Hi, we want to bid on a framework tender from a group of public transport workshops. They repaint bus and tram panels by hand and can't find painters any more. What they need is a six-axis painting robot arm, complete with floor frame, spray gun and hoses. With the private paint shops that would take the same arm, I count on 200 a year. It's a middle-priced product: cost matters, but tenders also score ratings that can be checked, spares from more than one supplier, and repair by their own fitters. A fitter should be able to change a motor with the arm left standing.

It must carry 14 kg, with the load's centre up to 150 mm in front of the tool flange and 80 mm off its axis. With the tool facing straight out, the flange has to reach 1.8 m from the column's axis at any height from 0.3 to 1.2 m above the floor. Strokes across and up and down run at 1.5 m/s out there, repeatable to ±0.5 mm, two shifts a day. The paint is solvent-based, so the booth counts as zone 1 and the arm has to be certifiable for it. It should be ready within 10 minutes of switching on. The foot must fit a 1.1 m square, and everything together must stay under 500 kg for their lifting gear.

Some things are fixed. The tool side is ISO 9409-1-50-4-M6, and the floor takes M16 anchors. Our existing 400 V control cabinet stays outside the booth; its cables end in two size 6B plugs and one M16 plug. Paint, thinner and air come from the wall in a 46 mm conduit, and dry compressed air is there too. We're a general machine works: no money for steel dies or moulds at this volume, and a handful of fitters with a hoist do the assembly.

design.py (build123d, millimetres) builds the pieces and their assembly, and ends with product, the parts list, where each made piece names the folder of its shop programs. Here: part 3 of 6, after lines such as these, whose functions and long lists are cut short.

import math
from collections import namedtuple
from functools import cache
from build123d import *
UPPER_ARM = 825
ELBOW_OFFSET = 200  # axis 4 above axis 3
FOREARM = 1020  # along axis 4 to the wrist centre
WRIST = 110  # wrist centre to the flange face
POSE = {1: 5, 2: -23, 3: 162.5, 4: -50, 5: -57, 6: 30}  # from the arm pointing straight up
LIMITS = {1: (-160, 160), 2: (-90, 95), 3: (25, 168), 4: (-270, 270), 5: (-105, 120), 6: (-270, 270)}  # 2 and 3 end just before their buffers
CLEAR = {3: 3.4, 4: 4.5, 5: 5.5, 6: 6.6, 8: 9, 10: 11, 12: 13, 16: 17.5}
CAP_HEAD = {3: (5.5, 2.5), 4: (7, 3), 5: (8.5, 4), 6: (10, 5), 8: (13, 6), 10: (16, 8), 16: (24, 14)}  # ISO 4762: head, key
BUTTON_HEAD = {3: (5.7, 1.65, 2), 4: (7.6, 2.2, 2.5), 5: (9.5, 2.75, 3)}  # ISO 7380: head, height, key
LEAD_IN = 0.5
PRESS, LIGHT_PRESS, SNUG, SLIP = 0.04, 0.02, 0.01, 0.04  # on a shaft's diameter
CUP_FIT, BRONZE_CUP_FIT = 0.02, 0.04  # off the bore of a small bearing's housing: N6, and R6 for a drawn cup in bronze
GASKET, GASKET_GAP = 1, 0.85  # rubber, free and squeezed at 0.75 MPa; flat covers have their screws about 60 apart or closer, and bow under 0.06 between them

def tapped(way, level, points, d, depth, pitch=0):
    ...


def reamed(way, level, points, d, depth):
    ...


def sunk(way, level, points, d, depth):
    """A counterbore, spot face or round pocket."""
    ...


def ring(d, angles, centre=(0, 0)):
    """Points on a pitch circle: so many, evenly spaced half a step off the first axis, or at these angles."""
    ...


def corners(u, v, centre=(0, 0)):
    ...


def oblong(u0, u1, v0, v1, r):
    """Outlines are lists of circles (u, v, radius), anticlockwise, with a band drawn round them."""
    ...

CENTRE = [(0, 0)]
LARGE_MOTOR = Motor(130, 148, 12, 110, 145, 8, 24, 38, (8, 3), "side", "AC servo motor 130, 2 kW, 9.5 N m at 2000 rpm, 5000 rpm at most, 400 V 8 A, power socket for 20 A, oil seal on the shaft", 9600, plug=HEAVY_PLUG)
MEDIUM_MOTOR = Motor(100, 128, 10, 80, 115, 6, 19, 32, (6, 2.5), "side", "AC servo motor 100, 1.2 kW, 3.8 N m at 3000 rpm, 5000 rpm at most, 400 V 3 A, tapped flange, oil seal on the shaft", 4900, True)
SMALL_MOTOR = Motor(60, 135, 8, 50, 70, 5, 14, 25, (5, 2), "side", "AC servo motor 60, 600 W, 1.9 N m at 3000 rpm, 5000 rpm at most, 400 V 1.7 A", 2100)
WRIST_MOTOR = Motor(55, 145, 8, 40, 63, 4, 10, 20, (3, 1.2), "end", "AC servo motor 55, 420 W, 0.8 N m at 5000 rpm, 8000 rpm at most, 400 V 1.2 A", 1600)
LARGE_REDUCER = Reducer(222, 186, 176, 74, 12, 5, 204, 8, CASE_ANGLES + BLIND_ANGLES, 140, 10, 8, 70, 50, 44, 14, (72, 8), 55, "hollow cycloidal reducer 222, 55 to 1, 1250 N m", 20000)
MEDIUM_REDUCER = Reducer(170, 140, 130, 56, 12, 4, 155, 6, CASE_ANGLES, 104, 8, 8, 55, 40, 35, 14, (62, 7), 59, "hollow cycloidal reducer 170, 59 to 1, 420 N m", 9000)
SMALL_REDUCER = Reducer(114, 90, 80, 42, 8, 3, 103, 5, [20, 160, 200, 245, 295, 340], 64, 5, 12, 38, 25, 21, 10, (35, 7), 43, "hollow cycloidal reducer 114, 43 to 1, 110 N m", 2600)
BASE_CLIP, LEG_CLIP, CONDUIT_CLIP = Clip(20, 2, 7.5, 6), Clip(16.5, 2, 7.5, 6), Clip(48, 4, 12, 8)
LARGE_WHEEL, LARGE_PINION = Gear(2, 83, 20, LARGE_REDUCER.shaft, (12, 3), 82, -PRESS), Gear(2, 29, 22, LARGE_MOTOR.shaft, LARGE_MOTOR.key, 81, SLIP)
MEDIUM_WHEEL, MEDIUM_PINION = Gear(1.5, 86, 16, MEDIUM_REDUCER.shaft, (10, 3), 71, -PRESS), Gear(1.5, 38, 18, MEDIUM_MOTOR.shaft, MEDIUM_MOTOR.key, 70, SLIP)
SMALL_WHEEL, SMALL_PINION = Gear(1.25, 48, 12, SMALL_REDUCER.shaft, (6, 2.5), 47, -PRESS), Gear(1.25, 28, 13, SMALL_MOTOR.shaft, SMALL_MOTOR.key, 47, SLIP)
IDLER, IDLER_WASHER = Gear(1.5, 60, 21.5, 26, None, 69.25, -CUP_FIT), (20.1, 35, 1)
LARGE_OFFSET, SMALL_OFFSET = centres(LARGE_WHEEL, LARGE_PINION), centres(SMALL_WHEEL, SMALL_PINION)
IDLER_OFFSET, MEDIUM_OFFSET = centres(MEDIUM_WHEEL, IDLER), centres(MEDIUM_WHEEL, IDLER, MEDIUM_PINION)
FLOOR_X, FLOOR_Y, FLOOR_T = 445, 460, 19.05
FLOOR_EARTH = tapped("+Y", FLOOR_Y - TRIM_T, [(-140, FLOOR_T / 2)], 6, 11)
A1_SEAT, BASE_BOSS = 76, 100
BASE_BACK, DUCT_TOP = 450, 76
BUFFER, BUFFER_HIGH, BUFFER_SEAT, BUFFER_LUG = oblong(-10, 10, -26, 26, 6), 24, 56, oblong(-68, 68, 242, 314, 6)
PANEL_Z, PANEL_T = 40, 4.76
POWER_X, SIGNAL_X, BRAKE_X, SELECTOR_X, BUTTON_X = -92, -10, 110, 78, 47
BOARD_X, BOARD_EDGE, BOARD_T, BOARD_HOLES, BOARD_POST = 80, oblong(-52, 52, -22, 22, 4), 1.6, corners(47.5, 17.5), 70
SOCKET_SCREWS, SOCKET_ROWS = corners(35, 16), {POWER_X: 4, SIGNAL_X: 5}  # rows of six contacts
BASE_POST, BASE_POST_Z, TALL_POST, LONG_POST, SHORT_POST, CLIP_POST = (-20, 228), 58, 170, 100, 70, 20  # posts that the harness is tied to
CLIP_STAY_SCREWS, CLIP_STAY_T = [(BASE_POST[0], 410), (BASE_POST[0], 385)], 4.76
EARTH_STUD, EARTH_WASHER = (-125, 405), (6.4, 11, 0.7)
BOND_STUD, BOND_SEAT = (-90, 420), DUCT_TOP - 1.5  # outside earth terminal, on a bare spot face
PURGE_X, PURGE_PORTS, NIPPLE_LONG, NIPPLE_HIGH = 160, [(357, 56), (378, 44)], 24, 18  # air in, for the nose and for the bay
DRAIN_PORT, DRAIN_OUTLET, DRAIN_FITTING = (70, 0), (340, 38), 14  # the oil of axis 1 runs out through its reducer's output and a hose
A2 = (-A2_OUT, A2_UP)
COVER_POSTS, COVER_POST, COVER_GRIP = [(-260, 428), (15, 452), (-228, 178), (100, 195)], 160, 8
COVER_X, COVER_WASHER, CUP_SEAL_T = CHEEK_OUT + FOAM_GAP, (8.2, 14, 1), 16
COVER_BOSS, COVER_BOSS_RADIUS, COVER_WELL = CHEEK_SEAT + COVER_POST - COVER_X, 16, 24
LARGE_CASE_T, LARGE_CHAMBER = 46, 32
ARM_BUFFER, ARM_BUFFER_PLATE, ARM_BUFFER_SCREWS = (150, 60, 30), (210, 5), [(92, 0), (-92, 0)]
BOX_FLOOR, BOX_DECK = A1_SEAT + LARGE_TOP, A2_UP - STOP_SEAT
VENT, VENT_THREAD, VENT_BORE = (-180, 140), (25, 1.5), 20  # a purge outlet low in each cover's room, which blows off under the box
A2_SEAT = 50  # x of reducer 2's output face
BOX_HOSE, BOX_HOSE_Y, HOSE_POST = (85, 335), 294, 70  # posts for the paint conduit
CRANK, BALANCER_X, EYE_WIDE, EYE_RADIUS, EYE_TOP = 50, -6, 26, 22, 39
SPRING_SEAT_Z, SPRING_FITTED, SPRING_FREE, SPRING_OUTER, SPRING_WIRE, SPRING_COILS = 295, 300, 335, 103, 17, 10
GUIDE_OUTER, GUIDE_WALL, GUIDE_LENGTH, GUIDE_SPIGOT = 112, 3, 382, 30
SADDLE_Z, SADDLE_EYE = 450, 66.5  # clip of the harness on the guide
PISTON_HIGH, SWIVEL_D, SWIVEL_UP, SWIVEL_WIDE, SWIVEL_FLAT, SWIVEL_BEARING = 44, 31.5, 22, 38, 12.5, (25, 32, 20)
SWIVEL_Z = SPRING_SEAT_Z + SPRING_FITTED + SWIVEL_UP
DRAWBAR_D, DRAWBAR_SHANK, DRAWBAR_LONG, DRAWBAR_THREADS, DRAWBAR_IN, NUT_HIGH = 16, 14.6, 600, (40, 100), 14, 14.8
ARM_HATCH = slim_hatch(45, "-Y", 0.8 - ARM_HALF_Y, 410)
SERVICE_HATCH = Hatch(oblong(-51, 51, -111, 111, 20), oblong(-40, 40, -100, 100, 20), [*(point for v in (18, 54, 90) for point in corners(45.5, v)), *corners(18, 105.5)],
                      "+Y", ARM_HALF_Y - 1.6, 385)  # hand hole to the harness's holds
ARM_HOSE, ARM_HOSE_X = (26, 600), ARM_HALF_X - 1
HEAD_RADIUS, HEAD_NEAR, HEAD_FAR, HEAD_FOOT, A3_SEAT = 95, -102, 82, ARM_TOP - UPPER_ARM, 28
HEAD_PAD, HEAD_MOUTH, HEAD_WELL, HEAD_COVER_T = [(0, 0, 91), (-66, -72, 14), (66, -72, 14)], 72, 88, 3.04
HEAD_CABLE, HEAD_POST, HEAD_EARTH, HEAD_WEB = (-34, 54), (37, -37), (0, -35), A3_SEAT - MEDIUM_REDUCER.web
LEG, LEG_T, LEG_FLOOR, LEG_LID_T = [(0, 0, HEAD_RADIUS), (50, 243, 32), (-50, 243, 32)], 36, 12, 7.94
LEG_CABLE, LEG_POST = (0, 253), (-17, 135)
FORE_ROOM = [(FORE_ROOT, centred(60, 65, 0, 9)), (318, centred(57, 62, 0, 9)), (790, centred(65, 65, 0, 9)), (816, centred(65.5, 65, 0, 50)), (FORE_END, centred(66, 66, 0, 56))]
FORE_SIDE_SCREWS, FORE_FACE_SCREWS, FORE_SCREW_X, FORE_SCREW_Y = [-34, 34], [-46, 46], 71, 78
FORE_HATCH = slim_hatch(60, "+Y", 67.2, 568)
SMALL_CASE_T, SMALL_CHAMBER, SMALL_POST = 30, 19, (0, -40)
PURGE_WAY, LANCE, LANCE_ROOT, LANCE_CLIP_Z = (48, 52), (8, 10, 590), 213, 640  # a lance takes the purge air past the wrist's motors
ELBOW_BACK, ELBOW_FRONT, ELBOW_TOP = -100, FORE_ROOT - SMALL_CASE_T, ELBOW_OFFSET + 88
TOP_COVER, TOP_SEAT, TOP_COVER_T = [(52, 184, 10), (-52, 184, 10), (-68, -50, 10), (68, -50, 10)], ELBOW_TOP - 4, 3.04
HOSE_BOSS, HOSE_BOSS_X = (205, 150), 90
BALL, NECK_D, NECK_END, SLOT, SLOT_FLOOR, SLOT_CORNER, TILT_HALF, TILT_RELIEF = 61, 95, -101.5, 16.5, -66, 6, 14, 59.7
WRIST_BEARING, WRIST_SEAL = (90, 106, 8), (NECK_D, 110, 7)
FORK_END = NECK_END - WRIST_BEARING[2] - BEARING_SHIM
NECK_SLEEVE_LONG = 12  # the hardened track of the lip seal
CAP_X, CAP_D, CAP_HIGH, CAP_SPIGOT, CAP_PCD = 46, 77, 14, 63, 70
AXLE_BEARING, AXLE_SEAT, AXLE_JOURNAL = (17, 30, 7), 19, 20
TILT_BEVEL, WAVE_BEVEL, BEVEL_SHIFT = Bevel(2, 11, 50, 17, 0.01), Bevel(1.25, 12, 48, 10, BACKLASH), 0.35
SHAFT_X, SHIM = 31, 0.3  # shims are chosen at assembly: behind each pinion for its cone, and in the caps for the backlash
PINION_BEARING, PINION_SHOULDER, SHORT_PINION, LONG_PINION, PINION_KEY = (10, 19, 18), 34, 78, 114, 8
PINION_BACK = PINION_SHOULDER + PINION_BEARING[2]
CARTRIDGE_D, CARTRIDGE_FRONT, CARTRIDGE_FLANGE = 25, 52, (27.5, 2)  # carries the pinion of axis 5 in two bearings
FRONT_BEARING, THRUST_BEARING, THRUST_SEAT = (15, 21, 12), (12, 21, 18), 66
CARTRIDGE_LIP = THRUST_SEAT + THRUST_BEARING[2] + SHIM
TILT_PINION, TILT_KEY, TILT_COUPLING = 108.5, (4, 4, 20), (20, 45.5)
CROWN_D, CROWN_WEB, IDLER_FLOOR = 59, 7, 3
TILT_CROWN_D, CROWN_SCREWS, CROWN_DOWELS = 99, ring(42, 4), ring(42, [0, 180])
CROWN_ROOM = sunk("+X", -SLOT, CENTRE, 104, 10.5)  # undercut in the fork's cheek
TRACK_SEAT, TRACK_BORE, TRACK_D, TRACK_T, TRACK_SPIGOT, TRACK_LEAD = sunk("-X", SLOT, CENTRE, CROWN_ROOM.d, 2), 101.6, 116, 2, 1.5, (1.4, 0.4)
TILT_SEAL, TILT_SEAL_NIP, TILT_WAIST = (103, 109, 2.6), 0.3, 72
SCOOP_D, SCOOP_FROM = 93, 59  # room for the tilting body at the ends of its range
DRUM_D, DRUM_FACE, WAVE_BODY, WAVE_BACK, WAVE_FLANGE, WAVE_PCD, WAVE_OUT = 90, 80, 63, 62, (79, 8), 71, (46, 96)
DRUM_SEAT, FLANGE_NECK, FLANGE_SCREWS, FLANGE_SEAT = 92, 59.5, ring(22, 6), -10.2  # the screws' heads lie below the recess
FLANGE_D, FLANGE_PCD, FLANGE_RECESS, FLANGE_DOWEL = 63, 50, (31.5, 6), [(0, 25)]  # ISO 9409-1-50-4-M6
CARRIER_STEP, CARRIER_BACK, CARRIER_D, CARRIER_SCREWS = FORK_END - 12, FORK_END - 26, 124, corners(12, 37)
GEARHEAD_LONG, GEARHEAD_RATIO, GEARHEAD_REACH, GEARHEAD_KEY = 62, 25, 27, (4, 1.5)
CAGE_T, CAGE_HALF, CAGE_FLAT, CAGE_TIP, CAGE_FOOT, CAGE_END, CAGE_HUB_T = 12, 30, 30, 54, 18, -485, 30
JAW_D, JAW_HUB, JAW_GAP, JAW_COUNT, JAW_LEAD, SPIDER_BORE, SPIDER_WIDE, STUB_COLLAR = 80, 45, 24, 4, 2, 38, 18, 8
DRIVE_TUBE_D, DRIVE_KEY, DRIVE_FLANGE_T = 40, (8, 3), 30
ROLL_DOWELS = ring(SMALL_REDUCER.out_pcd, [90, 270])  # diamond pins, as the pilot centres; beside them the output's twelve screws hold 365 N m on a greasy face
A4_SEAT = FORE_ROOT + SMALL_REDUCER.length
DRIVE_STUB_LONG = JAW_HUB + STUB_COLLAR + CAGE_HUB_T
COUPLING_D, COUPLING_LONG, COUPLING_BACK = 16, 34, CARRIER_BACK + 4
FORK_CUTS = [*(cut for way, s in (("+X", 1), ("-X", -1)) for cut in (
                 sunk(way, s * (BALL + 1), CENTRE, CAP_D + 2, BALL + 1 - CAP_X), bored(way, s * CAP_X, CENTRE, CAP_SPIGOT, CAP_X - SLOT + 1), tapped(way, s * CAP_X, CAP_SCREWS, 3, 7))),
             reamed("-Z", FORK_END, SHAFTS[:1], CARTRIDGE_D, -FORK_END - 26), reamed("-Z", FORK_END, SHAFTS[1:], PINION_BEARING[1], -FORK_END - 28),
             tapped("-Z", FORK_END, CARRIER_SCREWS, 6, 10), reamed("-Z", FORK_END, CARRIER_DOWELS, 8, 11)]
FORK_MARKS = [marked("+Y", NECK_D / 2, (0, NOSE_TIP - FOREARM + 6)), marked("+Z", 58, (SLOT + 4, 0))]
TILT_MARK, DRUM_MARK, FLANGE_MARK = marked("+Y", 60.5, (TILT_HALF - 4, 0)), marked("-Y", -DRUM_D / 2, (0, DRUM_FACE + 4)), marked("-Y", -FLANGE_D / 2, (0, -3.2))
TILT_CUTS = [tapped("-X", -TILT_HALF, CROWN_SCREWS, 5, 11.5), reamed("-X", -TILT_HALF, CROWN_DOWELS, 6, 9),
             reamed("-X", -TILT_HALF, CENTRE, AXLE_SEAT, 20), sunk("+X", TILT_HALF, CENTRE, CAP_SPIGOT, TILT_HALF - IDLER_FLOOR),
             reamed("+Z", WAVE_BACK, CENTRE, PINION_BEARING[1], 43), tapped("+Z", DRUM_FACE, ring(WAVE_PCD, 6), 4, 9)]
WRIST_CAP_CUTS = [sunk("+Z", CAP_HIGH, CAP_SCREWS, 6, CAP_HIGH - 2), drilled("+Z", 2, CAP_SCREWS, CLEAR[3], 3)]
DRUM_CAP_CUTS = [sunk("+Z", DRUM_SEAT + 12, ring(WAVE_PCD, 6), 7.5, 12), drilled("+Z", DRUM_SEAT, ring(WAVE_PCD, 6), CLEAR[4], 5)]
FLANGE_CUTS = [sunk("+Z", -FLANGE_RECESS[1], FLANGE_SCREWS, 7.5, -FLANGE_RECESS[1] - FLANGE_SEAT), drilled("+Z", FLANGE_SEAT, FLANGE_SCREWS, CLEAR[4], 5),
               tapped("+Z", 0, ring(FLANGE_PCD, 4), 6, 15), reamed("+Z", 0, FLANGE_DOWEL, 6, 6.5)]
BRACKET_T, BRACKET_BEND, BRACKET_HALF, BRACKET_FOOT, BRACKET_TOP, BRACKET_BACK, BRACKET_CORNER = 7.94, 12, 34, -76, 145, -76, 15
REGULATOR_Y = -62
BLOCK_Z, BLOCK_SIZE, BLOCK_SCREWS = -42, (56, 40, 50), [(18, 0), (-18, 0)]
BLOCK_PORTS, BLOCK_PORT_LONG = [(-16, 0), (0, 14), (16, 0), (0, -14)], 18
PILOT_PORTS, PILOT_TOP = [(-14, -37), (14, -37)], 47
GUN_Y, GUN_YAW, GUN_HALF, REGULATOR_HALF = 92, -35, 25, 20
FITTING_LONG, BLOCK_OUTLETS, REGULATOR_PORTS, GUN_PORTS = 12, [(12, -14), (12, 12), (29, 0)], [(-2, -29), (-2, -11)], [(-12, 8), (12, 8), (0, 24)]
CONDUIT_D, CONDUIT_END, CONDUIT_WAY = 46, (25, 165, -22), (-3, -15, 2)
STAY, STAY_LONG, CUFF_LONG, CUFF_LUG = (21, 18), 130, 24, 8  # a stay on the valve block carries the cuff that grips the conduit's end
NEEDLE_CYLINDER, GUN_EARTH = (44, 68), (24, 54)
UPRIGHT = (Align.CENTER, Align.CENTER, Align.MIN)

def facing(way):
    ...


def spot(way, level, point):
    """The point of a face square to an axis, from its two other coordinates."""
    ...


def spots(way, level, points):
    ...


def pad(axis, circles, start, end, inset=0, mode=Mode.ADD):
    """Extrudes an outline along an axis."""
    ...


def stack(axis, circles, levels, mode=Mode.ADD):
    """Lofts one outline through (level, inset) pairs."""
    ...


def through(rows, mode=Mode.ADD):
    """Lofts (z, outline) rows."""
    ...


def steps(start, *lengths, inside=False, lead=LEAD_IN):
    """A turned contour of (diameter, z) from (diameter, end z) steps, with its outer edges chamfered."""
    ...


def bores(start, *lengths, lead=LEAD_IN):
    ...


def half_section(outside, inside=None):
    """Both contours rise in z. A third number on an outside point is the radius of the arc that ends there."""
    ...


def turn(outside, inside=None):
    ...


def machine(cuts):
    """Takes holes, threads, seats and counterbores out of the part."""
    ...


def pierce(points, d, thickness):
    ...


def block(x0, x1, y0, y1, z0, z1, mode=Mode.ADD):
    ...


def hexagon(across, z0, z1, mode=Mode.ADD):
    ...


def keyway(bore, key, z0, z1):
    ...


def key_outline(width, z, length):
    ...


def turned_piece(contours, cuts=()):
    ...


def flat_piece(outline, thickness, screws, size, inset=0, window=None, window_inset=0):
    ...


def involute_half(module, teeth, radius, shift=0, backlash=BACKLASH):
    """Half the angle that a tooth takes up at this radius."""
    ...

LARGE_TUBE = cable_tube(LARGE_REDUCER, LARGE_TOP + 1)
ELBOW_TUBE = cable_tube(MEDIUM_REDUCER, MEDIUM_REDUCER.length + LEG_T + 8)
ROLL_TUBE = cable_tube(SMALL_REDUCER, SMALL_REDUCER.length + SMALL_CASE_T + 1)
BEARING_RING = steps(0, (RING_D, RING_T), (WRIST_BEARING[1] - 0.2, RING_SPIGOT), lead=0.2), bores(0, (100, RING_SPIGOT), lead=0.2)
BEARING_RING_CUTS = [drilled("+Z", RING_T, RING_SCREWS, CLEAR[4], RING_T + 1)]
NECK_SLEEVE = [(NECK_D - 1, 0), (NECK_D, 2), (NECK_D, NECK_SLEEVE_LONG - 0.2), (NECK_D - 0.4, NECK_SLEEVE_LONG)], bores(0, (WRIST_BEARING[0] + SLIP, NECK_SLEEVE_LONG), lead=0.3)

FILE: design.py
SEAL_TRACK = ([(CROWN_ROOM.d - 0.1, -TRACK_SPIGOT), (CROWN_ROOM.d - 0.1, 0), (TRACK_D, 0), (TRACK_D, TRACK_T - TRACK_LEAD[1]), (TRACK_D - 2 * TRACK_LEAD[0], TRACK_T)],
              [(TRACK_BORE, -TRACK_SPIGOT), (TRACK_BORE, TRACK_T - TRACK_LEAD[1]), (TRACK_BORE + 2 * TRACK_LEAD[0], TRACK_T)])
FORK = ([*steps(FORK_END, (WRIST_BEARING[0], NECK_END + NECK_SLEEVE_LONG), (NECK_D, 0))[:-2], (NECK_D, -math.sqrt(BALL ** 2 - NECK_D ** 2 / 4)), (2 * BALL, 0, BALL), (32, math.sqrt(BALL ** 2 - 16 ** 2), BALL)],)
TILT_BODY = ([(16, -math.sqrt(BALL ** 2 - 8 ** 2)), (2 * BALL, 0, BALL), (TILT_WAIST, math.sqrt(BALL ** 2 - TILT_WAIST ** 2 / 4), BALL), (TILT_WAIST, 55), (DRUM_D, 67), (DRUM_D, DRUM_FACE - LEAD_IN), (DRUM_D - 2 * LEAD_IN, DRUM_FACE)],
             bores(-math.sqrt(BALL ** 2 - 8 ** 2), (0, WAVE_BACK), (WAVE_BODY, DRUM_FACE)))
WRIST_CAP = ([*steps(-2, (CAP_SPIGOT - SLIP, 0), (CAP_D, 4))[:-2], (CAP_D, 3), (16, CAP_HIGH, 70)],
             bores(-2, (AXLE_BEARING[1] - CUP_FIT, AXLE_BEARING[2] + SHIM), (25, AXLE_BEARING[2] + 1.5), (0, CAP_HIGH)))
DRUM_CAP = ([(DRUM_D - 2 * LEAD_IN, DRUM_FACE + 0.2), (DRUM_D, DRUM_FACE + 0.2 + LEAD_IN), (DRUM_D, DRUM_SEAT), (DRUM_D - 22, DRUM_SEAT + 11, 11)],
            bores(DRUM_FACE + 0.2, (WAVE_FLANGE[0] + 0.1, DRUM_FACE + WAVE_FLANGE[1]), (FLANGE_NECK + 1, DRUM_SEAT + 11)))
TOOL_FLANGE = steps(WAVE_OUT[1] - WRIST - 1.5, (FLANGE_NECK, -6.5), (FLANGE_D, 0)), bores(WAVE_OUT[1] - WRIST - 1.5, (WAVE_OUT[0], WAVE_OUT[1] - WRIST), (12, -FLANGE_RECESS[1]), (FLANGE_RECESS[0], 0))
AXLE_END = CAP_X + AXLE_BEARING[2]
WRIST_AXLE = (steps(-AXLE_END, (AXLE_BEARING[0] + SNUG, -CAP_X), (AXLE_SEAT - SLIP, -TILT_HALF), (AXLE_SEAT + PRESS, IDLER_FLOOR), (AXLE_JOURNAL, SHAFT_X - IDLER_FLOOR),
                    (30, SHAFT_X), (AXLE_JOURNAL, CAP_X), (AXLE_BEARING[0] + SNUG, AXLE_END), lead=0.3),)
COUPLING = steps(0, (COUPLING_D, COUPLING_LONG)), bores(0, (PINION_BEARING[0], COUPLING_LONG))
GEARHEAD_COUPLING = steps(0, TILT_COUPLING), bores(0, (THRUST_BEARING[0], TILT_COUPLING[1]))
CARTRIDGE_BACK = CARTRIDGE_FLANGE[1] - FORK_END
CARTRIDGE = (steps(CARTRIDGE_FRONT, (CARTRIDGE_D - SLIP / 2, -FORK_END), (CARTRIDGE_FLANGE[0], CARTRIDGE_BACK), lead=0.3),
             bores(CARTRIDGE_FRONT, (THRUST_BEARING[1] - CUP_FIT, CARTRIDGE_LIP), (16, CARTRIDGE_LIP + 2), (TILT_COUPLING[0] + 1, CARTRIDGE_BACK), lead=0.3))
FORK_SLEEVE, TILT_SLEEVE = ((steps(0, (PINION_BEARING[1] - 0.1, long), lead=0.3), [(16.5, 0), (16.5, long)]) for long in (-FORK_END - PINION_BACK - SHIM, WAVE_BACK - PINION_BACK - SHIM))
SEAL_GROOVE = TILT_SEAL[0] / 2 - 0.1, TILT_SEAL[1] / 2 + 0.1, TILT_SEAL[2] - TILT_SEAL_NIP - (SLOT - TRACK_T - TILT_HALF)  # inner radius, outer radius, depth


def make_bearing_ring():
    return turned_piece(BEARING_RING, BEARING_RING_CUTS)


def make_neck_sleeve():
    return turned_piece(NECK_SLEEVE)


def make_seal_track():
    return turned_piece(SEAL_TRACK)


def make_wrist_fork():
    with BuildPart() as fork:
        turn(*FORK)
        pad("Y", oblong(-SLOT, SLOT, SLOT_FLOOR, 2 * BALL, SLOT_CORNER), -2 * BALL, 2 * BALL, mode=Mode.SUBTRACT)
        with Locations([Rot(limit, 0, 0) * Pos(0, 0, SCOOP_FROM) for limit in LIMITS[5]]):
            Cylinder(SCOOP_D / 2, WRIST, align=UPRIGHT, mode=Mode.SUBTRACT)
        machine([*FORK_CUTS, CROWN_ROOM, TRACK_SEAT, *FORK_MARKS])
    return fork.part


def make_tilt_body():
    with BuildPart() as body:
        turn(*TILT_BODY)
        for side in (1, -1):
            block(*sorted((side * TILT_HALF, side * 2 * BALL)), -2 * BALL, 2 * BALL, -2 * BALL, TILT_RELIEF, Mode.SUBTRACT)
            with BuildSketch(Plane.YZ.offset(side * TILT_HALF)):
                Circle(SEAL_GROOVE[1])
                Circle(SEAL_GROOVE[0], mode=Mode.SUBTRACT)
            extrude(amount=-side * SEAL_GROOVE[2], mode=Mode.SUBTRACT)
        machine([*TILT_CUTS, TILT_MARK])
    return body.part


def make_wrist_cap():
    return turned_piece(WRIST_CAP, WRIST_CAP_CUTS)

def make_drum_cap():
    return turned_piece(DRUM_CAP, [*DRUM_CAP_CUTS, DRUM_MARK])


def make_tool_flange():
    return turned_piece(TOOL_FLANGE, [*FLANGE_CUTS, FLANGE_MARK])


def make_wrist_axle():
    return turned_piece(WRIST_AXLE)


def make_shaft_coupling():
    with BuildPart() as coupling:
        turn(*COUPLING)
        keyway(PINION_BEARING[0], WRIST_MOTOR.key, 0, COUPLING_LONG)
    return coupling.part


def make_gearhead_coupling():
    with BuildPart() as coupling:
        turn(*GEARHEAD_COUPLING)
        keyway(THRUST_BEARING[0], GEARHEAD_KEY, 0, TILT_COUPLING[1])
    return coupling.part


def make_pinion_cartridge():
    return turned_piece(CARTRIDGE)


def make_fork_sleeve():
    return turned_piece(FORK_SLEEVE)


def make_tilt_sleeve():
    return turned_piece(TILT_SLEEVE)


GUN_SCREWS = corners(16, 16, (0, GUN_Y))
BRACKET_CUTS = [reamed("+Z", BRACKET_T, FLANGE_DOWEL, 6, BRACKET_T + 1), tapped("+Z", BRACKET_T, [GUN_EARTH], 6, BRACKET_T + 3)]
BRACKET_HOLES = [(ring(FLANGE_PCD, 4) + GUN_SCREWS, CLEAR[6]), ([(0, REGULATOR_Y)], CLEAR[8]), ([*CENTRE, (0, GUN_Y)], 24)]


def make_gun_bracket():
    outer = BRACKET_BEND + BRACKET_T
    with BuildPart() as bracket:
        pad("X", oblong(2 * BRACKET_FOOT, BRACKET_TOP, 2 * BRACKET_BACK, BRACKET_T, outer), -BRACKET_HALF, BRACKET_HALF)
        pad("X", oblong(2 * BRACKET_FOOT, BRACKET_TOP, 2 * BRACKET_BACK, BRACKET_T, outer), -BRACKET_HALF, BRACKET_HALF, BRACKET_T, Mode.SUBTRACT)
        pad("Z", oblong(-BRACKET_HALF, BRACKET_HALF, BRACKET_FOOT, 2 * BRACKET_TOP, BRACKET_CORNER), BRACKET_BACK, BRACKET_T, mode=Mode.INTERSECT)
        pad("Y", oblong(-BRACKET_HALF, BRACKET_HALF, BRACKET_BACK, BRACKET_TOP, BRACKET_CORNER), BRACKET_FOOT, BRACKET_TOP, mode=Mode.INTERSECT)
        for points, d in BRACKET_HOLES:
            pierce(points, d, BRACKET_T)
        for u, v in BLOCK_SCREWS:
            pad("Y", [(u, BLOCK_Z + v, CLEAR[6] / 2)], BRACKET_TOP - BRACKET_T, BRACKET_TOP, mode=Mode.SUBTRACT)
        machine(BRACKET_CUTS)
    return bracket.part


# ---------------------------------------------------------------- bought parts

def plain_ring(bore, outer, width):
    with BuildPart() as piece:
        turn([(outer, 0), (outer, width)], [(bore, 0), (bore, width)])
    return piece.part


@cache
def make_cap_screw(d, length):
    head, key = CAP_HEAD[d]
    with BuildPart() as screw:
        turn([(0.85 * d, -length), (d, 0.075 * d - length), (d, 0), (head, 0), (head, 0.9 * d), (head - 0.2 * d, d)])
        hexagon(key, 0.45 * d, d, Mode.SUBTRACT)
    return screw.part


@cache
def make_button_screw(d, length):
    head, high, key = BUTTON_HEAD[d]
    with BuildPart() as screw:
        turn([(0.8 * d, -length), (d, 0.1 * d - length), (d, 0), (head, 0), (head, 0.15 * high), (1.25 * key, high, 0.6 * head)])
        hexagon(key, 0.4 * high, high, Mode.SUBTRACT)
    return screw.part


def make_dowel(d, length):
    return turned_piece((steps(0, (d + SNUG, length), lead=0.4),))  # m6


def make_diamond_pin(d, length, shank):
    """The second dowel of a pair: its head is relieved along x, and so bears the error in the holes' distance"""
    land = d / 12
    with BuildPart() as pin:
        with BuildSketch():
            Polygon((0.4 * d, 0), (land, d / 2), (-land, d / 2), (-0.4 * d, 0), (-land, -d / 2), (land, -d / 2), align=None)
        extrude(amount=length)
        add(turned_piece((steps(0, (d - SLIP / 2, length), lead=0.4),)), mode=Mode.INTERSECT)
        turn(steps(0, (d + LIGHT_PRESS, shank), lead=0.4))
    return pin.part


def make_drawbar():
    return turned_piece((steps(0, (DRAWBAR_D, DRAWBAR_THREADS[0]), (DRAWBAR_SHANK, DRAWBAR_LONG - DRAWBAR_THREADS[1]), (DRAWBAR_D, DRAWBAR_LONG)),))


def make_nut(d, across, high):
    with BuildPart() as nut:
        hexagon(across, 0, high)
        pierce(CENTRE, d, high)
    return nut.part


def make_standoff(d, across, length, stud):
    with BuildPart() as post:
        hexagon(across, 0, length)
        turn([(d, -stud), (d, 0)])
        machine([sunk("+Z", length, CENTRE, d, 2 * d)])
    return post.part


def make_key(width, high, length):
    with BuildPart() as key:
        pad("X", key_outline(width, 0, length), 0, high)
    return key.part


def make_o_ring(bore, cord):
    with BuildPart() as seal:
        Torus((bore + cord) / 2, cord / 2)
    return seal.part


def make_lip_seal(bore, outer, width):
    with BuildPart() as seal:
        turn([(outer + 0.2, 0), (outer + 0.2, width)], [(outer - 3, 0), (outer - 3, width - 2), (bore + 3, width - 2), (bore + 3, 0.5), (bore, 0.5), (bore, 2), (bore + 1, width)])
    return seal.part


def make_inner_ring(bore, outer, width):
    return plain_ring(bore, bore + 0.32 * (outer - bore), width)


def make_outer_ring(bore, outer, width):
    return plain_ring(bore + 0.32 * (outer - bore) + 0.1, outer, width)


def make_needle_bearing(bore, outer, width):
    return plain_ring(bore + SLIP, outer, width)


def make_shim(bore, outer):
    return plain_ring(bore, outer - 0.2, SHIM)


def make_tube_bush(r):
    """Lines the mouth of a reducer's cable tube; its lip lies on z = 0."""
    return turned_piece((steps(-10, (r.bore + 0.2, 0), (r.tube - 1, 2), lead=0.3), bores(-10, (r.bore - 2, 2), lead=0.6)))


def make_base_buffer():
    return flat_piece(BUFFER, BUFFER_HIGH, [], 0)


def make_arm_buffer():
    (long, wide, high), (plate, thick) = ARM_BUFFER, ARM_BUFFER_PLATE
    with BuildPart() as buffer:
        add(flat_piece(oblong(-plate / 2, plate / 2, -wide / 2, wide / 2, 3), thick, ARM_BUFFER_SCREWS, 8))
        pad("Z", oblong(-long / 2, long / 2, -wide / 2, wide / 2, 3), thick, thick + high)
    return buffer.part


def make_vent_valve():
    with BuildPart() as valve:
        turn(steps(-14, (VENT_THREAD[0], 0), (34, 36)))
        hexagon(36, 0, 10)
        machine([sunk("+Z", 36, CENTRE, 28, 24), sunk("+Z", 12, CENTRE, VENT_BORE, 26)])
    return valve.part


def make_face_seal(bore, outer, high):
    with BuildPart() as seal:
        turn([(outer, 0), (outer, 0.6), (bore + 2, 0.6), (bore + 2, high - 0.9), (outer, high - 0.9), (outer, high - 0.4), (outer - 2, high)],
             [(bore, 0), (bore, high - 0.5), (outer - 3, high)])
    return seal.part


def sector(first, last, z):
    """A face of the jaw coupling between two angles, outside the spider's ring."""
    inner, outer = ([Vector(*point, z) for point in ring(d, [first, (first + last) / 2, last])] for d in (SPIDER_BORE + 6, JAW_D))
    return Face(Wire([Edge.make_three_point_arc(*outer), Edge.make_line(outer[2], inner[2]), Edge.make_three_point_arc(*inner[::-1]), Edge.make_line(inner[0], outer[0])]))


JAW_ANGLE, SPIDER_PLAY = 90 / JAW_COUNT, (JAW_GAP - SPIDER_WIDE) / 2


def make_jaw_hub():
    """The hub lies below z = 0, and its jaws, each with a lead-in, above."""
    tip, half = JAW_GAP - SPIDER_PLAY, JAW_ANGLE / 2
    jaw = [sector(-half, half, 0), sector(-half, half, tip - 2 * JAW_LEAD), sector(2 * JAW_LEAD - half, half - 2 * JAW_LEAD, tip)]
    with BuildPart() as hub:
        turn([(JAW_D - 2, -JAW_HUB), (JAW_D, 1 - JAW_HUB), (JAW_D, 0)], bores(-JAW_HUB, (DRIVE_TUBE_D, 0)))
        for k in range(JAW_COUNT):
            loft([Rot(0, 0, (4 * k + 2) * JAW_ANGLE) * face for face in jaw], ruled=True)
        keyway(DRIVE_TUBE_D, DRIVE_KEY, -JAW_HUB, 0)
    return hub.part


def make_jaw_spider():
    with BuildPart() as spider:
        add(plain_ring(SPIDER_BORE, SPIDER_BORE + 6.2, SPIDER_WIDE))
        for k in range(2 * JAW_COUNT):
            extrude(sector((2 * k + 0.5) * JAW_ANGLE - 0.2, (2 * k + 1.5) * JAW_ANGLE + 0.2, 0), SPIDER_WIDE, dir=(0, 0, 1))
    return spider.part


def make_oil_plug():
    with BuildPart() as plug:
        turn(steps(-8, (10, 0), (14, 3)))
        hexagon(5, -2, 3, Mode.SUBTRACT)
    return plug.part


def make_purge_nipple():
    with BuildPart() as nipple:
        turn(steps(-NIPPLE_LONG, (8, -14), (10, 0), (12, NIPPLE_HIGH)))
        hexagon(14, 0, 5)
        machine([sunk("+Z", NIPPLE_HIGH, CENTRE, 4, NIPPLE_HIGH + NIPPLE_LONG)])
    return nipple.part


def make_drain_fitting():
    with BuildPart() as fitting:
        turn(steps(-8, (10, 0), (13, DRAIN_FITTING)), [(6, -8), (6, DRAIN_FITTING)])
        hexagon(14, 0, 5)
        pierce(CENTRE, 6, 5)
    return fitting.part


def make_drain_valve():
    with BuildPart() as valve:
        turn(steps(-NIPPLE_LONG, (8.5, -14), (10, 0), (13, 16), (10, 22)))
        hexagon(14, 0, 5)
        machine([sunk("-Z", -NIPPLE_LONG, CENTRE, 6, NIPPLE_LONG + 12), sunk("+Z", 22, CENTRE, 6, 6)])
    return valve.part


def make_nose_plug():
    with BuildPart() as plug:
        turn(steps(-6, (6, 0)))
        hexagon(3, -3, 0, Mode.SUBTRACT)
    return plug.part


def make_reducer_case(r):
    """Output face on z = 0, input end up."""
    with BuildPart() as case:
        turn([(r.body, 3), (r.body, r.length - r.thick), (r.flange, r.length - r.thick), (r.flange, r.length), (r.body + 5.4, r.length),
              (r.body + 5.4, r.length - 1.55), (r.body, r.length - 1.55), (r.body, r.length + r.pilot - LEAD_IN), (r.body - 1, r.length + r.pilot)],
             [(r.output + 0.2, 3), (r.output + 0.2, r.length / 4 - 0.1), (r.output + 4.2, r.length / 4 - 0.1), (r.output + 4.2, r.length / 2 + 0.1),  # main bearing
              (r.shaft + 0.2, r.length / 2 + 0.1), (r.shaft + 0.2, r.length + r.pilot)])
        pierce(ring(r.pcd, r.angles), CLEAR[r.screw], r.length)
    return case.part


def output_threads(r):
    return sunk("-Z", 0, ring(r.out_pcd, r.out_count), r.out_screw, 2.2 * r.out_screw)


def make_reducer_output(r):
    return turned_piece((steps(0, (r.output, r.length / 4), (r.output + 4, r.length / 2)),
                         [(r.tube + 8.4, 0), (r.tube + 8.4, 3.1), (r.tube + 2, 3.1), (r.tube + 2, 6), (r.shaft + 0.2, 6), (r.shaft + 0.2, r.length / 2)]),
                        [output_threads(r), *([sunk("-Z", 0, [DRAIN_PORT], 8, r.length / 2)] if r == LARGE_REDUCER else []),
                         *([sunk("-Z", 0, ROLL_DOWELS, 5, 9)] if r == SMALL_REDUCER else [])])


def make_reducer_input(r, wheel):
    top = wheel.seat + wheel.width
    with BuildPart() as shaft:
        turn(steps(6.1, (r.shaft, r.length + r.pilot + 0.1), (r.shaft + 5, wheel.seat), (r.shaft, top), lead=0.4), bores(6.1, (r.tube + 3, top)))
        pad("X", key_outline(wheel.key[0], wheel.seat + wheel.width / 2, wheel.width - 2), r.shaft / 2 - 2, r.shaft / 2 + wheel.key[1])
    return shaft.part


def motor_joints(m):
    """Where the winding ends, and where the brake ends."""
    return round(0.6 * m.length), round(0.82 * m.length)


def motor_sockets(m):
    """Mouths of the power and the encoder socket, and the way that they face."""
    if m.sockets == "end":
        return (0, 9, m.length + 8), (0, -9, m.length + 8), (0, 0, 1)
    return (m.frame / 2 + 2, 11, m.length - 12), (m.frame / 2 + 2, -11, m.length - 12), (1, 0, 0)


def frame_body(m, z0, z1):
    """The square frame, fluted at its corners for the flange screws."""
    pad("Z", oblong(-m.frame / 2, m.frame / 2, -m.frame / 2, m.frame / 2, 4), z0, z1)
    inner = m.pcd / 2 * math.sqrt(0.5) - CAP_HEAD[m.screw][0] / 2 - 1.5
    for u, v in corners(inner + m.frame / 2, inner + m.frame / 2):
        pad("Z", oblong(u - m.frame / 2, u + m.frame / 2, v - m.frame / 2, v + m.frame / 2, m.screw), z0, z1, mode=Mode.SUBTRACT)


def frame_flange(m, z0, z1):
    pad("Z", oblong(-m.frame / 2, m.frame / 2, -m.frame / 2, m.frame / 2, 0.16 * m.frame), z0, z1)


def make_motor_stator(m):
    """Flange face on z = 0, shaft down."""
    end = motor_joints(m)[0]
    with BuildPart() as stator:
        frame_body(m, m.flange, end)
        frame_flange(m, 0, m.flange)
        turn(steps(-2.5, (m.pilot, 1)))
        pierce(ring(m.pcd, 4), m.screw if m.tapped else CLEAR[m.screw], m.flange)
        machine([sunk("+Z", end, CENTRE, m.frame / 2 + 1, end - m.flange), sunk("+Z", end, CENTRE, m.shaft + 0.1, end + 3)])
    return stator.part


def make_motor_rotor(m):
    with BuildPart() as rotor:
        turn(steps(-m.reach, (m.shaft, m.flange + 0.1), (m.frame / 2, motor_joints(m)[0] - 0.1), (m.shaft, motor_joints(m)[1] - 1)))
        pad("X", key_outline(m.key[0], -0.6 * m.reach, 0.6 * m.reach), m.shaft / 2 - 1.5, m.shaft / 2 + m.key[1])
    return rotor.part


def make_motor_brake(m):
    with BuildPart() as brake:
        frame_body(m, *motor_joints(m))
        pierce(CENTRE, m.shaft + 0.1, m.length)
    return brake.part


def make_motor_encoder(m):
    power, signal, _ = motor_sockets(m)
    with BuildPart() as cap:
        turn(steps(motor_joints(m)[1], (0.8 * m.frame, m.length), lead=2))
        for (x, y, z), boss in ((power, m.plug.boss), (signal, 14)):
            if m.sockets == "end":
                block(-7, 7, y - 6, y + 6, m.length - 1, z)
            else:
                block(0, x, y - 9, y + 9, z - boss / 2, z + boss / 2)
    return cap.part


def make_gearhead_case():
    m = WRIST_MOTOR
    with BuildPart() as case:
        frame_flange(m, 0, m.flange)
        frame_flange(m, GEARHEAD_LONG - 10, GEARHEAD_LONG)
        turn(steps(-2.5, (m.pilot, 1), (52, GEARHEAD_LONG - 1)))
        pierce(ring(m.pcd, 4), CLEAR[m.screw], GEARHEAD_LONG)
        machine(sunk("+Z", GEARHEAD_LONG, CENTRE, d, depth) for d, depth in ((m.pilot, 3), (30.1, GEARHEAD_LONG - 8), (THRUST_BEARING[0] + 0.1, GEARHEAD_LONG + 3)))
    return case.part


def make_gearhead_output():
    shaft, (wide, proud) = THRUST_BEARING[0], GEARHEAD_KEY
    with BuildPart() as carrier:
        turn(steps(-GEARHEAD_REACH, (shaft - SLIP / 2, 8.1), (30, 35.9)))
        pad("X", key_outline(wide, -0.6 * GEARHEAD_REACH, TILT_KEY[2]), shaft / 2 - 1.5, shaft / 2 + proud)
    return carrier.part


def keyed_hub(z0, z1):
    with BuildPart() as hub:
        turn(steps(z0, (30, z1)), bores(z0, (WRIST_MOTOR.shaft, z1)))
        keyway(WRIST_MOTOR.shaft, WRIST_MOTOR.key, z0, z1)
    return hub.part


def make_gearhead_sun():
    return keyed_hub(36, GEARHEAD_LONG - 3)


def make_wave_generator():
    return keyed_hub(WAVE_BACK + 1, DRUM_FACE)


def make_wave_housing():
    face = DRUM_FACE + WAVE_FLANGE[1]
    return turned_piece((steps(WAVE_BACK, (WAVE_BODY, DRUM_FACE), (WAVE_FLANGE[0], face), (60, WAVE_OUT[1] - 3)),
                         [(14, WAVE_BACK), (14, WAVE_BACK + 0.9), (30.1, WAVE_BACK + 0.9), (30.1, DRUM_FACE), (WAVE_OUT[0] + 0.1, DRUM_FACE), (WAVE_OUT[0] + 0.1, WAVE_OUT[1] - 3)]),
                        [sunk("+Z", face, ring(WAVE_PCD, 6), CLEAR[4], WAVE_FLANGE[1])])


WAVE_THREADS = sunk("+Z", WAVE_OUT[1], FLANGE_SCREWS, 4, 9)


def make_wave_output():
    return turned_piece((steps(DRUM_FACE + 0.1, WAVE_OUT),), [WAVE_THREADS])


def bevel_teeth(pair, teeth, mate, shift):
    """Apex at the origin, back toward +z, a tooth on +x. Gives the blank's (diameter, z) at toe root, toe tip, heel tip and heel root, and the gaps."""
    cone, reach = math.atan2(teeth, mate), pair.module * math.hypot(teeth, mate) / 2
    virtual, toe = teeth / math.cos(cone), 1 - pair.face / reach
    root, tip = (shift - 1.25) * pair.module, (shift + 1) * pair.module

    def heel(height):
        return reach * math.sin(cone) + height * math.cos(cone), reach * math.cos(cone) - height * math.sin(cone)

    def flank(height, side):
        r, z = heel(height)
        angle = side * (math.pi / teeth - involute_half(pair.module, virtual, pair.module * virtual / 2 + height, shift, pair.backlash) / math.cos(cone))
        ray = Vector(r * math.cos(angle), r * math.sin(angle), z)
        return ray * (reach / ray.dot(Vector(math.sin(cone), 0, math.cos(cone))))
    count = 5 if teeth < mate else 1
    heights = [root + (tip + 0.05 - root) * k / count for k in range(count + 1)]
    over = Vector(math.cos(cone), 0, -math.sin(cone))
    outline = [*(flank(h, 1) for h in heights), flank(heights[-1], 0) + over, *(flank(h, -1) for h in reversed(heights))]
    gap = Solid.make_loft([Wire.make_polygon([p * share for p in outline]) for share in (toe - 0.03, 1.03)], True)
    blank = [(2 * heel(h)[0] * share, heel(h)[1] * share) for h, share in ((root - 0.3, toe), (tip, toe), (tip, 1), (root - 0.3, 1))]
    return blank, [Rot(0, 0, (k + 0.5) * 360 / teeth) * gap for k in range(teeth)]


def make_bevel_pinion(end, fit):
    blank, gaps = bevel_teeth(WAVE_BEVEL, WAVE_BEVEL.pinion, WAVE_BEVEL.crown, BEVEL_SHIFT)
    with BuildPart() as pinion:
        turn([*blank, (blank[-1][0], PINION_SHOULDER - 1.5), *steps(PINION_SHOULDER - 1.5, (16, PINION_SHOULDER - 0.05), (PINION_BEARING[0], end - 2 * PINION_KEY),
                                                                   (PINION_BEARING[0] + fit, end), lead=0.4)])
        add(gaps, mode=Mode.SUBTRACT)
        pad("X", key_outline(WRIST_MOTOR.key[0], end - PINION_KEY, 12), PINION_BEARING[0] / 2 - 1.8, PINION_BEARING[0], mode=Mode.SUBTRACT)
    return pinion.part


TILT_KEY_FLOOR, TILT_KEY_Z = THRUST_BEARING[0] / 2 + GEARHEAD_KEY[1] - TILT_KEY[1], TILT_PINION - TILT_KEY[2] / 2 - 1


def make_tilt_pinion():
    blank, gaps = bevel_teeth(TILT_BEVEL, TILT_BEVEL.pinion, TILT_BEVEL.crown, BEVEL_SHIFT)
    with BuildPart() as pinion:
        turn([*blank, (FRONT_BEARING[0], CARTRIDGE_FRONT), *steps(CARTRIDGE_FRONT, (FRONT_BEARING[0], THRUST_SEAT - 0.05), (THRUST_BEARING[0], CARTRIDGE_LIP + 2),
                                                                  (THRUST_BEARING[0] + LIGHT_PRESS, TILT_PINION), lead=0.4)[2:]])
        Cylinder(CARTRIDGE_D / 2 - 0.15, TILT_PINION, align=UPRIGHT, mode=Mode.INTERSECT)  # the heel is topped to pass the cartridge's bore
        add(gaps, mode=Mode.SUBTRACT)
        pad("X", key_outline(TILT_KEY[0], TILT_KEY_Z + 3, TILT_KEY[2] + 6), TILT_KEY_FLOOR, THRUST_BEARING[0], mode=Mode.SUBTRACT)
    return pinion.part


def crown_half(pair, hub_face, d, back):
    blank, gaps = bevel_teeth(pair, pair.crown, pair.pinion, -BEVEL_SHIFT)
    with BuildPart() as crown:
        turn([(34, hub_face), (34, CROWN_WEB), (blank[0][0], CROWN_WEB), *blank[1:3], (d, blank[3][1]), (d, back)])
        add(gaps, mode=Mode.SUBTRACT)
    return crown.part


def make_crown_wheel():
    with BuildPart() as crown:
        add(crown_half(TILT_BEVEL, CROWN_WEB, TILT_CROWN_D, SHAFT_X - TILT_HALF))
        pierce(CENTRE, AXLE_SEAT, SHAFT_X)
        pierce(CROWN_SCREWS, CLEAR[5], SHAFT_X)
        pierce(CROWN_DOWELS, 6 + SLIP / 2, SHAFT_X)
    return crown.part


def make_double_crown():
    with BuildPart() as crown:
        add(crown_half(WAVE_BEVEL, IDLER_FLOOR + 0.1, CROWN_D, SHAFT_X / 2))
        mirror(about=Plane.XY.offset(SHAFT_X / 2))
        pierce(CENTRE, IDLER.bore + IDLER.fit, SHAFT_X)
    return crown.part


def contacts(rows):
    return [(7 * i - 17.5, 21 * (j / (rows - 1) - 0.5)) for i in range(6) for j in range(rows)]


def make_cable_socket(rows, heavy=0):
    """Size 6B bulkhead housing: flange on z = 0, hood seat above, insert through the plate."""
    with BuildPart() as socket:
        pad("Z", oblong(-40, 40, -21.5, 21.5, 4), 0, 4)
        pad("Z", oblong(-30, 30, -21, 21, 5), 4, 28)
        pad("Z", oblong(-25.5, 25.5, -17, 17, 3), -14, 0)
        pad("Z", oblong(-25, 25, -16, 16, 3), 16, 28, mode=Mode.SUBTRACT)
        machine(sunk("+Z", 16, [point], 4 if k < heavy else 3, 6) for k, point in enumerate(contacts(rows)))
        pierce(SOCKET_SCREWS, CLEAR[4], 4)
    return socket.part


def make_brake_socket():
    return turned_piece((steps(-16, (16, 0), (20, 3), (14, 13)), bores(-16, (0, 4), (11, 13))))


SELECTOR_FLAT = -4, -1.5, -4, 4, 8, 20


def make_brake_selector():
    with BuildPart() as switch:
        turn(steps(-PANEL_T - 14, (26, -PANEL_T), (10, 6), (6, 20)))
        block(*SELECTOR_FLAT, Mode.SUBTRACT)
    return switch.part


def make_selector_knob():
    with BuildPart() as knob:
        turn(steps(8, (22, 14), (12, 23)), bores(8, (6 - LIGHT_PRESS, 20), (0, 23)))
        block(*SELECTOR_FLAT)
        block(4, 11, -2, 2, 13, 22)
    return knob.part


def make_release_button():
    return turned_piece((steps(-22, (16, 0), (20, 10)), bores(-22, (0, 4), (16, 10))))


def hose_fittings(face, points):
    for point in points:
        pad("X", [(*point, 5.5)], face, face + FITTING_LONG)
    machine([sunk("+X", face + FITTING_LONG, points, 4, FITTING_LONG)])


GUN_THREADS, NEEDLE_THREAD = sunk("-Z", 0, corners(16, 16), 6, 12), sunk("-Z", 0, CENTRE, 16, 12)
GUN_BARREL, GUN_LONG = Pos(0, 0, 24) * Rot(0, GUN_YAW, 0), 190


def make_spray_gun():
    with BuildPart() as gun:
        pad("Z", oblong(-GUN_HALF, GUN_HALF, -GUN_HALF, GUN_HALF, 6), 0, 34)
        hose_fittings(GUN_HALF, GUN_PORTS)
        barrel = [(44, 0), (44, 130), (40, 132), (40, 150), (46, 151), (46, 170), (30, 182), (6, 184), (4, GUN_LONG)]
        add(GUN_BARREL * Solid.revolve(half_section(barrel), 360, Axis.Z))
        add([GUN_BARREL * Pos(0, y, 176) * Solid.make_cone(6, 3, 18) for y in (15, -15)])  # air horns
        machine([GUN_THREADS, NEEDLE_THREAD])
    return gun.part


def make_needle_cylinder():
    d, long = NEEDLE_CYLINDER
    return turned_piece((steps(-BRACKET_T - long, (d - 14, 12 - BRACKET_T - long), (d, -BRACKET_T - 8), (22, 0), (16, 10), lead=1.2),))


def make_conduit_cuff():
    """In the valve block's frame."""
    top = BLOCK_SIZE[1] + STAY_LONG
    mouth = Plane(CONDUIT_END, z_dir=-Vector(CONDUIT_WAY))
    with BuildPart() as cuff:
        add(Solid.make_cylinder(CONDUIT_D / 2 + 3, CUFF_LONG, mouth))
        pad("Y", [(*STAY, 9), (CONDUIT_END[0], CONDUIT_END[2], 16)], top, top + CUFF_LUG)
        add(Solid.make_cylinder(CONDUIT_D / 2, 2 * CUFF_LONG, mouth.offset(-CUFF_LONG / 2)), mode=Mode.SUBTRACT)
        pad("Y", [(*STAY, CLEAR[8] / 2)], top, top + CUFF_LUG, mode=Mode.SUBTRACT)
    return cuff.part


BLOCK_THREADS, STAY_THREAD = sunk("-Y", 0, BLOCK_SCREWS, 6, 12), sunk("+Y", BLOCK_SIZE[1], [STAY], 8, 12)


def make_colour_valve_block():
    wide, high, long = BLOCK_SIZE
    with BuildPart() as valves:
        pad("Y", oblong(-wide / 2, wide / 2, -long / 2, long / 2, 3), 0, high)
        for x, z in PILOT_PORTS:
            stack("Z", [(x, high / 2 + 4, 11)], [(-long / 2, 0), (-long / 2 - 24, 0), (-long / 2 - 26, 5), (-long / 2 - 40, 5)])
            pad("Y", [(x, z, 4.5)], high / 2, PILOT_TOP)
        for point in BLOCK_PORTS:
            pad("Y", [(*point, 7)], high, high + BLOCK_PORT_LONG)
        hose_fittings(wide / 2, BLOCK_OUTLETS)
        machine([BLOCK_THREADS, STAY_THREAD, sunk("+Y", high + BLOCK_PORT_LONG, BLOCK_PORTS, 8, 14), sunk("+Y", PILOT_TOP, PILOT_PORTS, 2, 10)])
    return valves.part


REGULATOR_THREADS = sunk("+Z", 0, CENTRE, 8, 20)


def make_paint_regulator():
    with BuildPart() as regulator:
        pad("Y", oblong(-REGULATOR_HALF, REGULATOR_HALF, -40, 0, 4), -16, 12)
        hose_fittings(REGULATOR_HALF, REGULATOR_PORTS)
        stack("Y", [(0, -16, 21)], [(-76, 4), (-72, 0), (-20, 0), (-16, 6)])
        machine([REGULATOR_THREADS])
    return regulator.part


def make_saddle_clip():
    """Its foot is stuck to the spring guide, whose axis is z."""
    bore, wall, half, _ = LEG_CLIP
    with BuildPart() as clip:
        block(-12, 12, GUIDE_OUTER / 2 - wall, GUIDE_OUTER / 2 + wall - 0.5, -12, 12)
        pad("Z", [(0, SADDLE_EYE, bore / 2 + wall)], -half, half)
        pad("Z", [(0, SADDLE_EYE, bore / 2)], -half, half, mode=Mode.SUBTRACT)
        pad("Z", [(0, 0, GUIDE_OUTER / 2)], -12, 12, mode=Mode.SUBTRACT)
    return clip.part


def make_lance_clip():
    """In the forearm's frame; its foot is stuck to the side wall."""
    (x, y), z = PURGE_WAY, LANCE_CLIP_Z
    with BuildPart() as clip:
        block(x, FORE_SCREW_X, y - 14, y + 2, z - 8, z + 8)
        pad("Z", [(x, y, LANCE[1] / 2 + 2)], z - 8, z + 8)
        pad("Z", [(x, y, LANCE[1] / 2 + 0.1)], z - 8, z + 8, mode=Mode.SUBTRACT)
        through(FORE_ROOM, Mode.INTERSECT)
    return clip.part


def clip_eye(clip):
    return clip.bore / 2 + clip.wall + clip.screw + 2, 0, clip.bore / 2 + clip.wall


def make_clip(clip):
    """Foot on z = 0 round the screw; what it holds runs along y."""
    x, _, z = clip_eye(clip)
    with BuildPart() as clamp:
        pad("Y", [(x, z, z)], -clip.half, clip.half)
        block(-clip.screw - 2, x, -clip.half, clip.half, 0, clip.wall)
        pad("Y", [(x, z, clip.bore / 2)], -clip.half, clip.half, mode=Mode.SUBTRACT)
        pierce(CENTRE, CLEAR[clip.screw], clip.wall)
    return clamp.part



def frame(origin, z_dir, x_dir):
    return Plane(origin, x_dir=x_dir, z_dir=z_dir).location


def at(place, x=0, y=0, z=0):
    return [round(v, 4) for v in (place * Pos(x, y, z)).position]


def way(place, x=0, y=0, z=1):
    return [round(v, 7) for v in (place * Pos(x, y, z)).position - place.position]


def on(place, side, level, points):
    return [place * p for p in spots(side, level, points)]


ACROSS, FLIP = Plane.YZ.location, Rot(180, 0, 0)
BASE = Pos(0, 0, FLOOR_T)
SHOULDER = BASE * Rot(0, 0, POSE[1])
ARM = SHOULDER * Pos(0, *A2) * Rot(POSE[2], 0, 0)
HEAD = ARM * Pos(0, 0, UPPER_ARM)
ELBOW = HEAD * Rot(POSE[3], 0, 0)

FORE = ELBOW * Pos(0, ELBOW_OFFSET, 0)
ROLL = FORE * Pos(0, 0, FOREARM) * Rot(0, 0, POSE[4])
TILT = ROLL * Rot(POSE[5], 0, 0)
TOOL = TILT * Pos(0, 0, WRIST) * Rot(0, 0, POSE[6])

# Drive units: z runs from the output face to the gears, y toward the motor
UNIT = {1: SHOULDER * Pos(0, 0, A1_SEAT), 2: SHOULDER * frame((A2_SEAT, *A2), (1, 0, 0), (0, -1, 0)),
        3: ELBOW * frame((A3_SEAT, 0, 0), (1, 0, 0), (0, 0, -1)), 4: FORE * Pos(0, 0, A4_SEAT) * FLIP}
OUTPUT = {1: BASE * Pos(0, 0, A1_SEAT), 2: ARM * ACROSS * Pos(0, 0, A2_SEAT), 3: HEAD * ACROSS * Pos(0, 0, A3_SEAT), 4: ROLL * Pos(0, 0, A4_SEAT - FOREARM) * Rot(0, 0, 2 * JAW_ANGLE) * FLIP}
REDUCER = {1: LARGE_REDUCER, 2: LARGE_REDUCER, 3: MEDIUM_REDUCER, 4: SMALL_REDUCER}
TUBE = {1: LARGE_TUBE, 2: LARGE_TUBE, 3: ELBOW_TUBE, 4: ROLL_TUBE}
WHEEL = {1: LARGE_WHEEL, 2: LARGE_WHEEL, 3: MEDIUM_WHEEL, 4: SMALL_WHEEL}
PINION = {1: LARGE_PINION, 2: LARGE_PINION, 3: MEDIUM_PINION, 4: SMALL_PINION}
CASE = {n: UNIT[n] * Pos(0, 0, REDUCER[n].length) for n in UNIT}
LID = {n: CASE[n] * Pos(0, 0, thick) for n, thick in {1: LARGE_CASE_T, 2: LARGE_CASE_T, 3: LEG_T + LEG_LID_T, 4: SMALL_CASE_T}.items()}
INPUT = {n: UNIT[n] * Rot(0, 0, 90) for n in UNIT}
GEARHEAD = ROLL * Pos(-SHAFT_X, 0, CARRIER_BACK) * FLIP
MOTOR = {1: LID[1] * Pos(0, LARGE_OFFSET, 0), 2: LID[2] * Pos(0, LARGE_OFFSET, 0) * Rot(0, 0, 180),
         3: CASE[3] * Pos(0, MEDIUM_OFFSET, 0) * FLIP, 4: LID[4] * Pos(0, SMALL_OFFSET, 0) * Rot(0, 0, 180),
         5: GEARHEAD * Pos(0, 0, GEARHEAD_LONG), 6: ROLL * Pos(SHAFT_X, 0, CARRIER_BACK) * FLIP}
MOTOR_SIZE = {1: LARGE_MOTOR, 2: LARGE_MOTOR, 3: MEDIUM_MOTOR, 4: SMALL_MOTOR, 5: WRIST_MOTOR, 6: WRIST_MOTOR}
ROTOR = {n: MOTOR[n] * Rot(0, 0, angle) for n, angle in  # turned so that the teeth mesh
         {1: 90, 2: 90 + 180 / LARGE_PINION.teeth, 3: 90, 4: 90 + 180 / SMALL_PINION.teeth, 5: 0, 6: 0}.items()}
for n, side, pair in ((5, -1, TILT_BEVEL), (6, 1, WAVE_BEVEL)):
    ROTOR[n] *= Rot(0, 0, (180 + side * (POSE[5] + 90) * pair.crown) / pair.pinion)
BEVEL = {5: ROTOR[5] * Pos(0, 0, CARRIER_BACK - GEARHEAD_LONG), 6: ROTOR[6] * Pos(0, 0, CARRIER_BACK)}
WAVE = TILT * Rot(0, 0, 180 / WAVE_BEVEL.pinion)
PINION_SHAFTS = ("rotor 6", BEVEL[6], LONG_PINION), ("wave 6", WAVE, SHORT_PINION)
IDLER_SEAT = UNIT[3] * Pos(0, IDLER_OFFSET, 0)
CHEEKS = [ROLL * Pos(side * CAP_X, 0, 0) * frame((0, 0, 0), (side, 0, 0), (0, 1, 0)) for side in (-1, 1)]

CRANK_AT = Vector(BALANCER_X, CRANK * math.sin(math.radians(POSE[2])), CRANK * math.cos(math.radians(POSE[2])))
DRAW = Vector(BALANCER_X, 0, SWIVEL_Z) - CRANK_AT
DRAWBAR = ARM * frame(CRANK_AT, DRAW, (1, 0, 0))
DRAWBAR_NUTS = EYE_TOP, DRAW.length - SWIVEL_FLAT - NUT_HIGH, DRAW.length + SWIVEL_FLAT, DRAW.length + SWIVEL_FLAT + NUT_HIGH
SPRING = ARM * Pos(BALANCER_X, 0, SPRING_SEAT_Z)

PLATE = BASE * Plane.XZ.offset(-BASE_BACK - GASKET_GAP - PANEL_T).location
PANEL_AT = {x: PLATE * Pos(x, PANEL_Z, 0) * FLIP for x in (POWER_X, SIGNAL_X, BRAKE_X, SELECTOR_X, BUTTON_X)}
BOARD = PLATE * Pos(BOARD_X, PANEL_Z, PANEL_T + BOARD_POST + BOARD_T) * FLIP
COVER_SEATS = [seat for side, sign in (("+X", 1), ("-X", -1)) for seat in on(SHOULDER, side, sign * (COVER_X + COVER_BOSS + COVER_GRIP), COVER_POSTS)]
HATCHES = [(body, link * frame((0, hatch.y, hatch.z), facing(hatch.way), (1, 0, 0)), hatch)
           for body, link, hatch in (("upper arm", ARM, ARM_HATCH), ("upper arm", ARM, SERVICE_HATCH), ("forearm", FORE, FORE_HATCH))]
ARM_SEAT, SERVICE_SEAT, FORE_SEAT = (place for _, place, _ in HATCHES)
TRIM_SIDES = [BASE * Rot(0, 0, 90 * k) * Pos(0, -(FLOOR_X if k % 2 else FLOOR_Y), 0) for k in range(4)]
ROOF = ELBOW * Plane.XZ.offset(-TOP_SEAT - GASKET_GAP - TOP_COVER_T).location
REAR = ELBOW * Pos(0, 0, ELBOW_BACK) * Rot(0, 180, 0)
HEAD_SIDE = HEAD * ACROSS * Pos(0, 0, HEAD_NEAR - GASKET_GAP - HEAD_COVER_T)
HOSE_POSTS = {"shoulder": SHOULDER * frame(spot("+Y", BOX_HOSE_Y, BOX_HOSE), (0, 1, 0), (1, 0, 0)), "upper arm": ARM * Pos(ARM_HOSE_X, *ARM_HOSE) * ACROSS,
              "forearm": ELBOW * Pos(HOSE_BOSS_X, *HOSE_BOSS) * ACROSS * Rot(0, 0, -15)}
HOSE_CLAMPS = {body: place * Pos(0, 0, HOSE_POST) for body, place in HOSE_POSTS.items()}
BASE_CLIP_AT, LEG_CLIP_AT = BASE * Pos(*BASE_POST, BASE_POST_Z - CLIP_STAY_T) * FLIP, LID[3] * Pos(*LEG_POST, CLIP_POST)
HEAD_CLIP_AT = HEAD * Pos(HEAD_WEB - SHORT_POST - LEG_CLIP.wall, *HEAD_POST) * ACROSS * Rot(0, 0, 210)
VALVES = TOOL * Pos(0, BRACKET_TOP, BLOCK_Z)
SEALED = Pos(0, 0, GASKET_GAP)
DECK = SHOULDER * Pos(0, 0, BOX_DECK)
STUB = ROLL * Pos(0, 0, CAGE_END - DRIVE_STUB_LONG)
EARTH_SEATS = [("base", *on(BASE, "-Z", BASE_POST_Z, [EARTH_STUD])), ("upper arm", *on(HEAD, "-X", HEAD_WEB, [HEAD_EARTH])), ("flange", *on(TOOL, "-Z", 0, [GUN_EARTH])),
               ("base", *on(BASE, "+Z", BOND_SEAT, [BOND_STUD])), ("base", *spots(*FLOOR_EARTH[1:4]))]

BODIES, COPIES, STANDARD, DIAMONDS = {"base": []}, {}, {}, {}


def fit(name, piece, *groups):
    """Copies of a piece from (body, place, place, ...) groups; notes which body carries each."""
    copies = []
    for body, *places in groups:
        for place in places:
            copies.append(place * piece)
            COPIES.setdefault(name, []).append(f"{name}-{len(copies)}")
            BODIES.setdefault(body, []).append(COPIES[name][-1])
    return copies


def caps(name, d, length, *groups):
    STANDARD[name] = f"ISO4762 M{d}x{length}"
    return fit(name, make_cap_screw(d, length), *groups)


def buttons(name, d, length, *groups):
    STANDARD[name] = f"ISO7380 M{d}x{length}"
    return fit(name, make_button_screw(d, length), *groups)


def dowels(name, d, length, *groups):
    STANDARD[name] = f"ISO2338 {d}x{length}"
    return fit(name, make_dowel(d, length), *((body, *(p * Pos(0, 0, -length / 2) for p in places)) for body, *places in groups))


def diamonds(name, d, length, shank, *pairs):
    """A diamond pin in the second hole of each (body, place, place), with its head along z and its lands across the line to the first."""
    DIAMONDS[name] = f"diamond dowel pin {d} x {length}, hardened and ground, shank p6 {shank:g} long, head f7"
    return fit(name, make_diamond_pin(d, length, shank),
               *((body, frame(second.position, Plane(second).z_dir, first.position - second.position) * Pos(0, 0, -shank)) for body, first, second in pairs))


CARRIED = {1: "shoulder", 2: "shoulder", 3: "forearm", 4: "forearm", 5: "wrist", 6: "wrist"}
DRIVEN = {1: "base", 2: "upper arm", 3: "upper arm", 4: "wrist"}
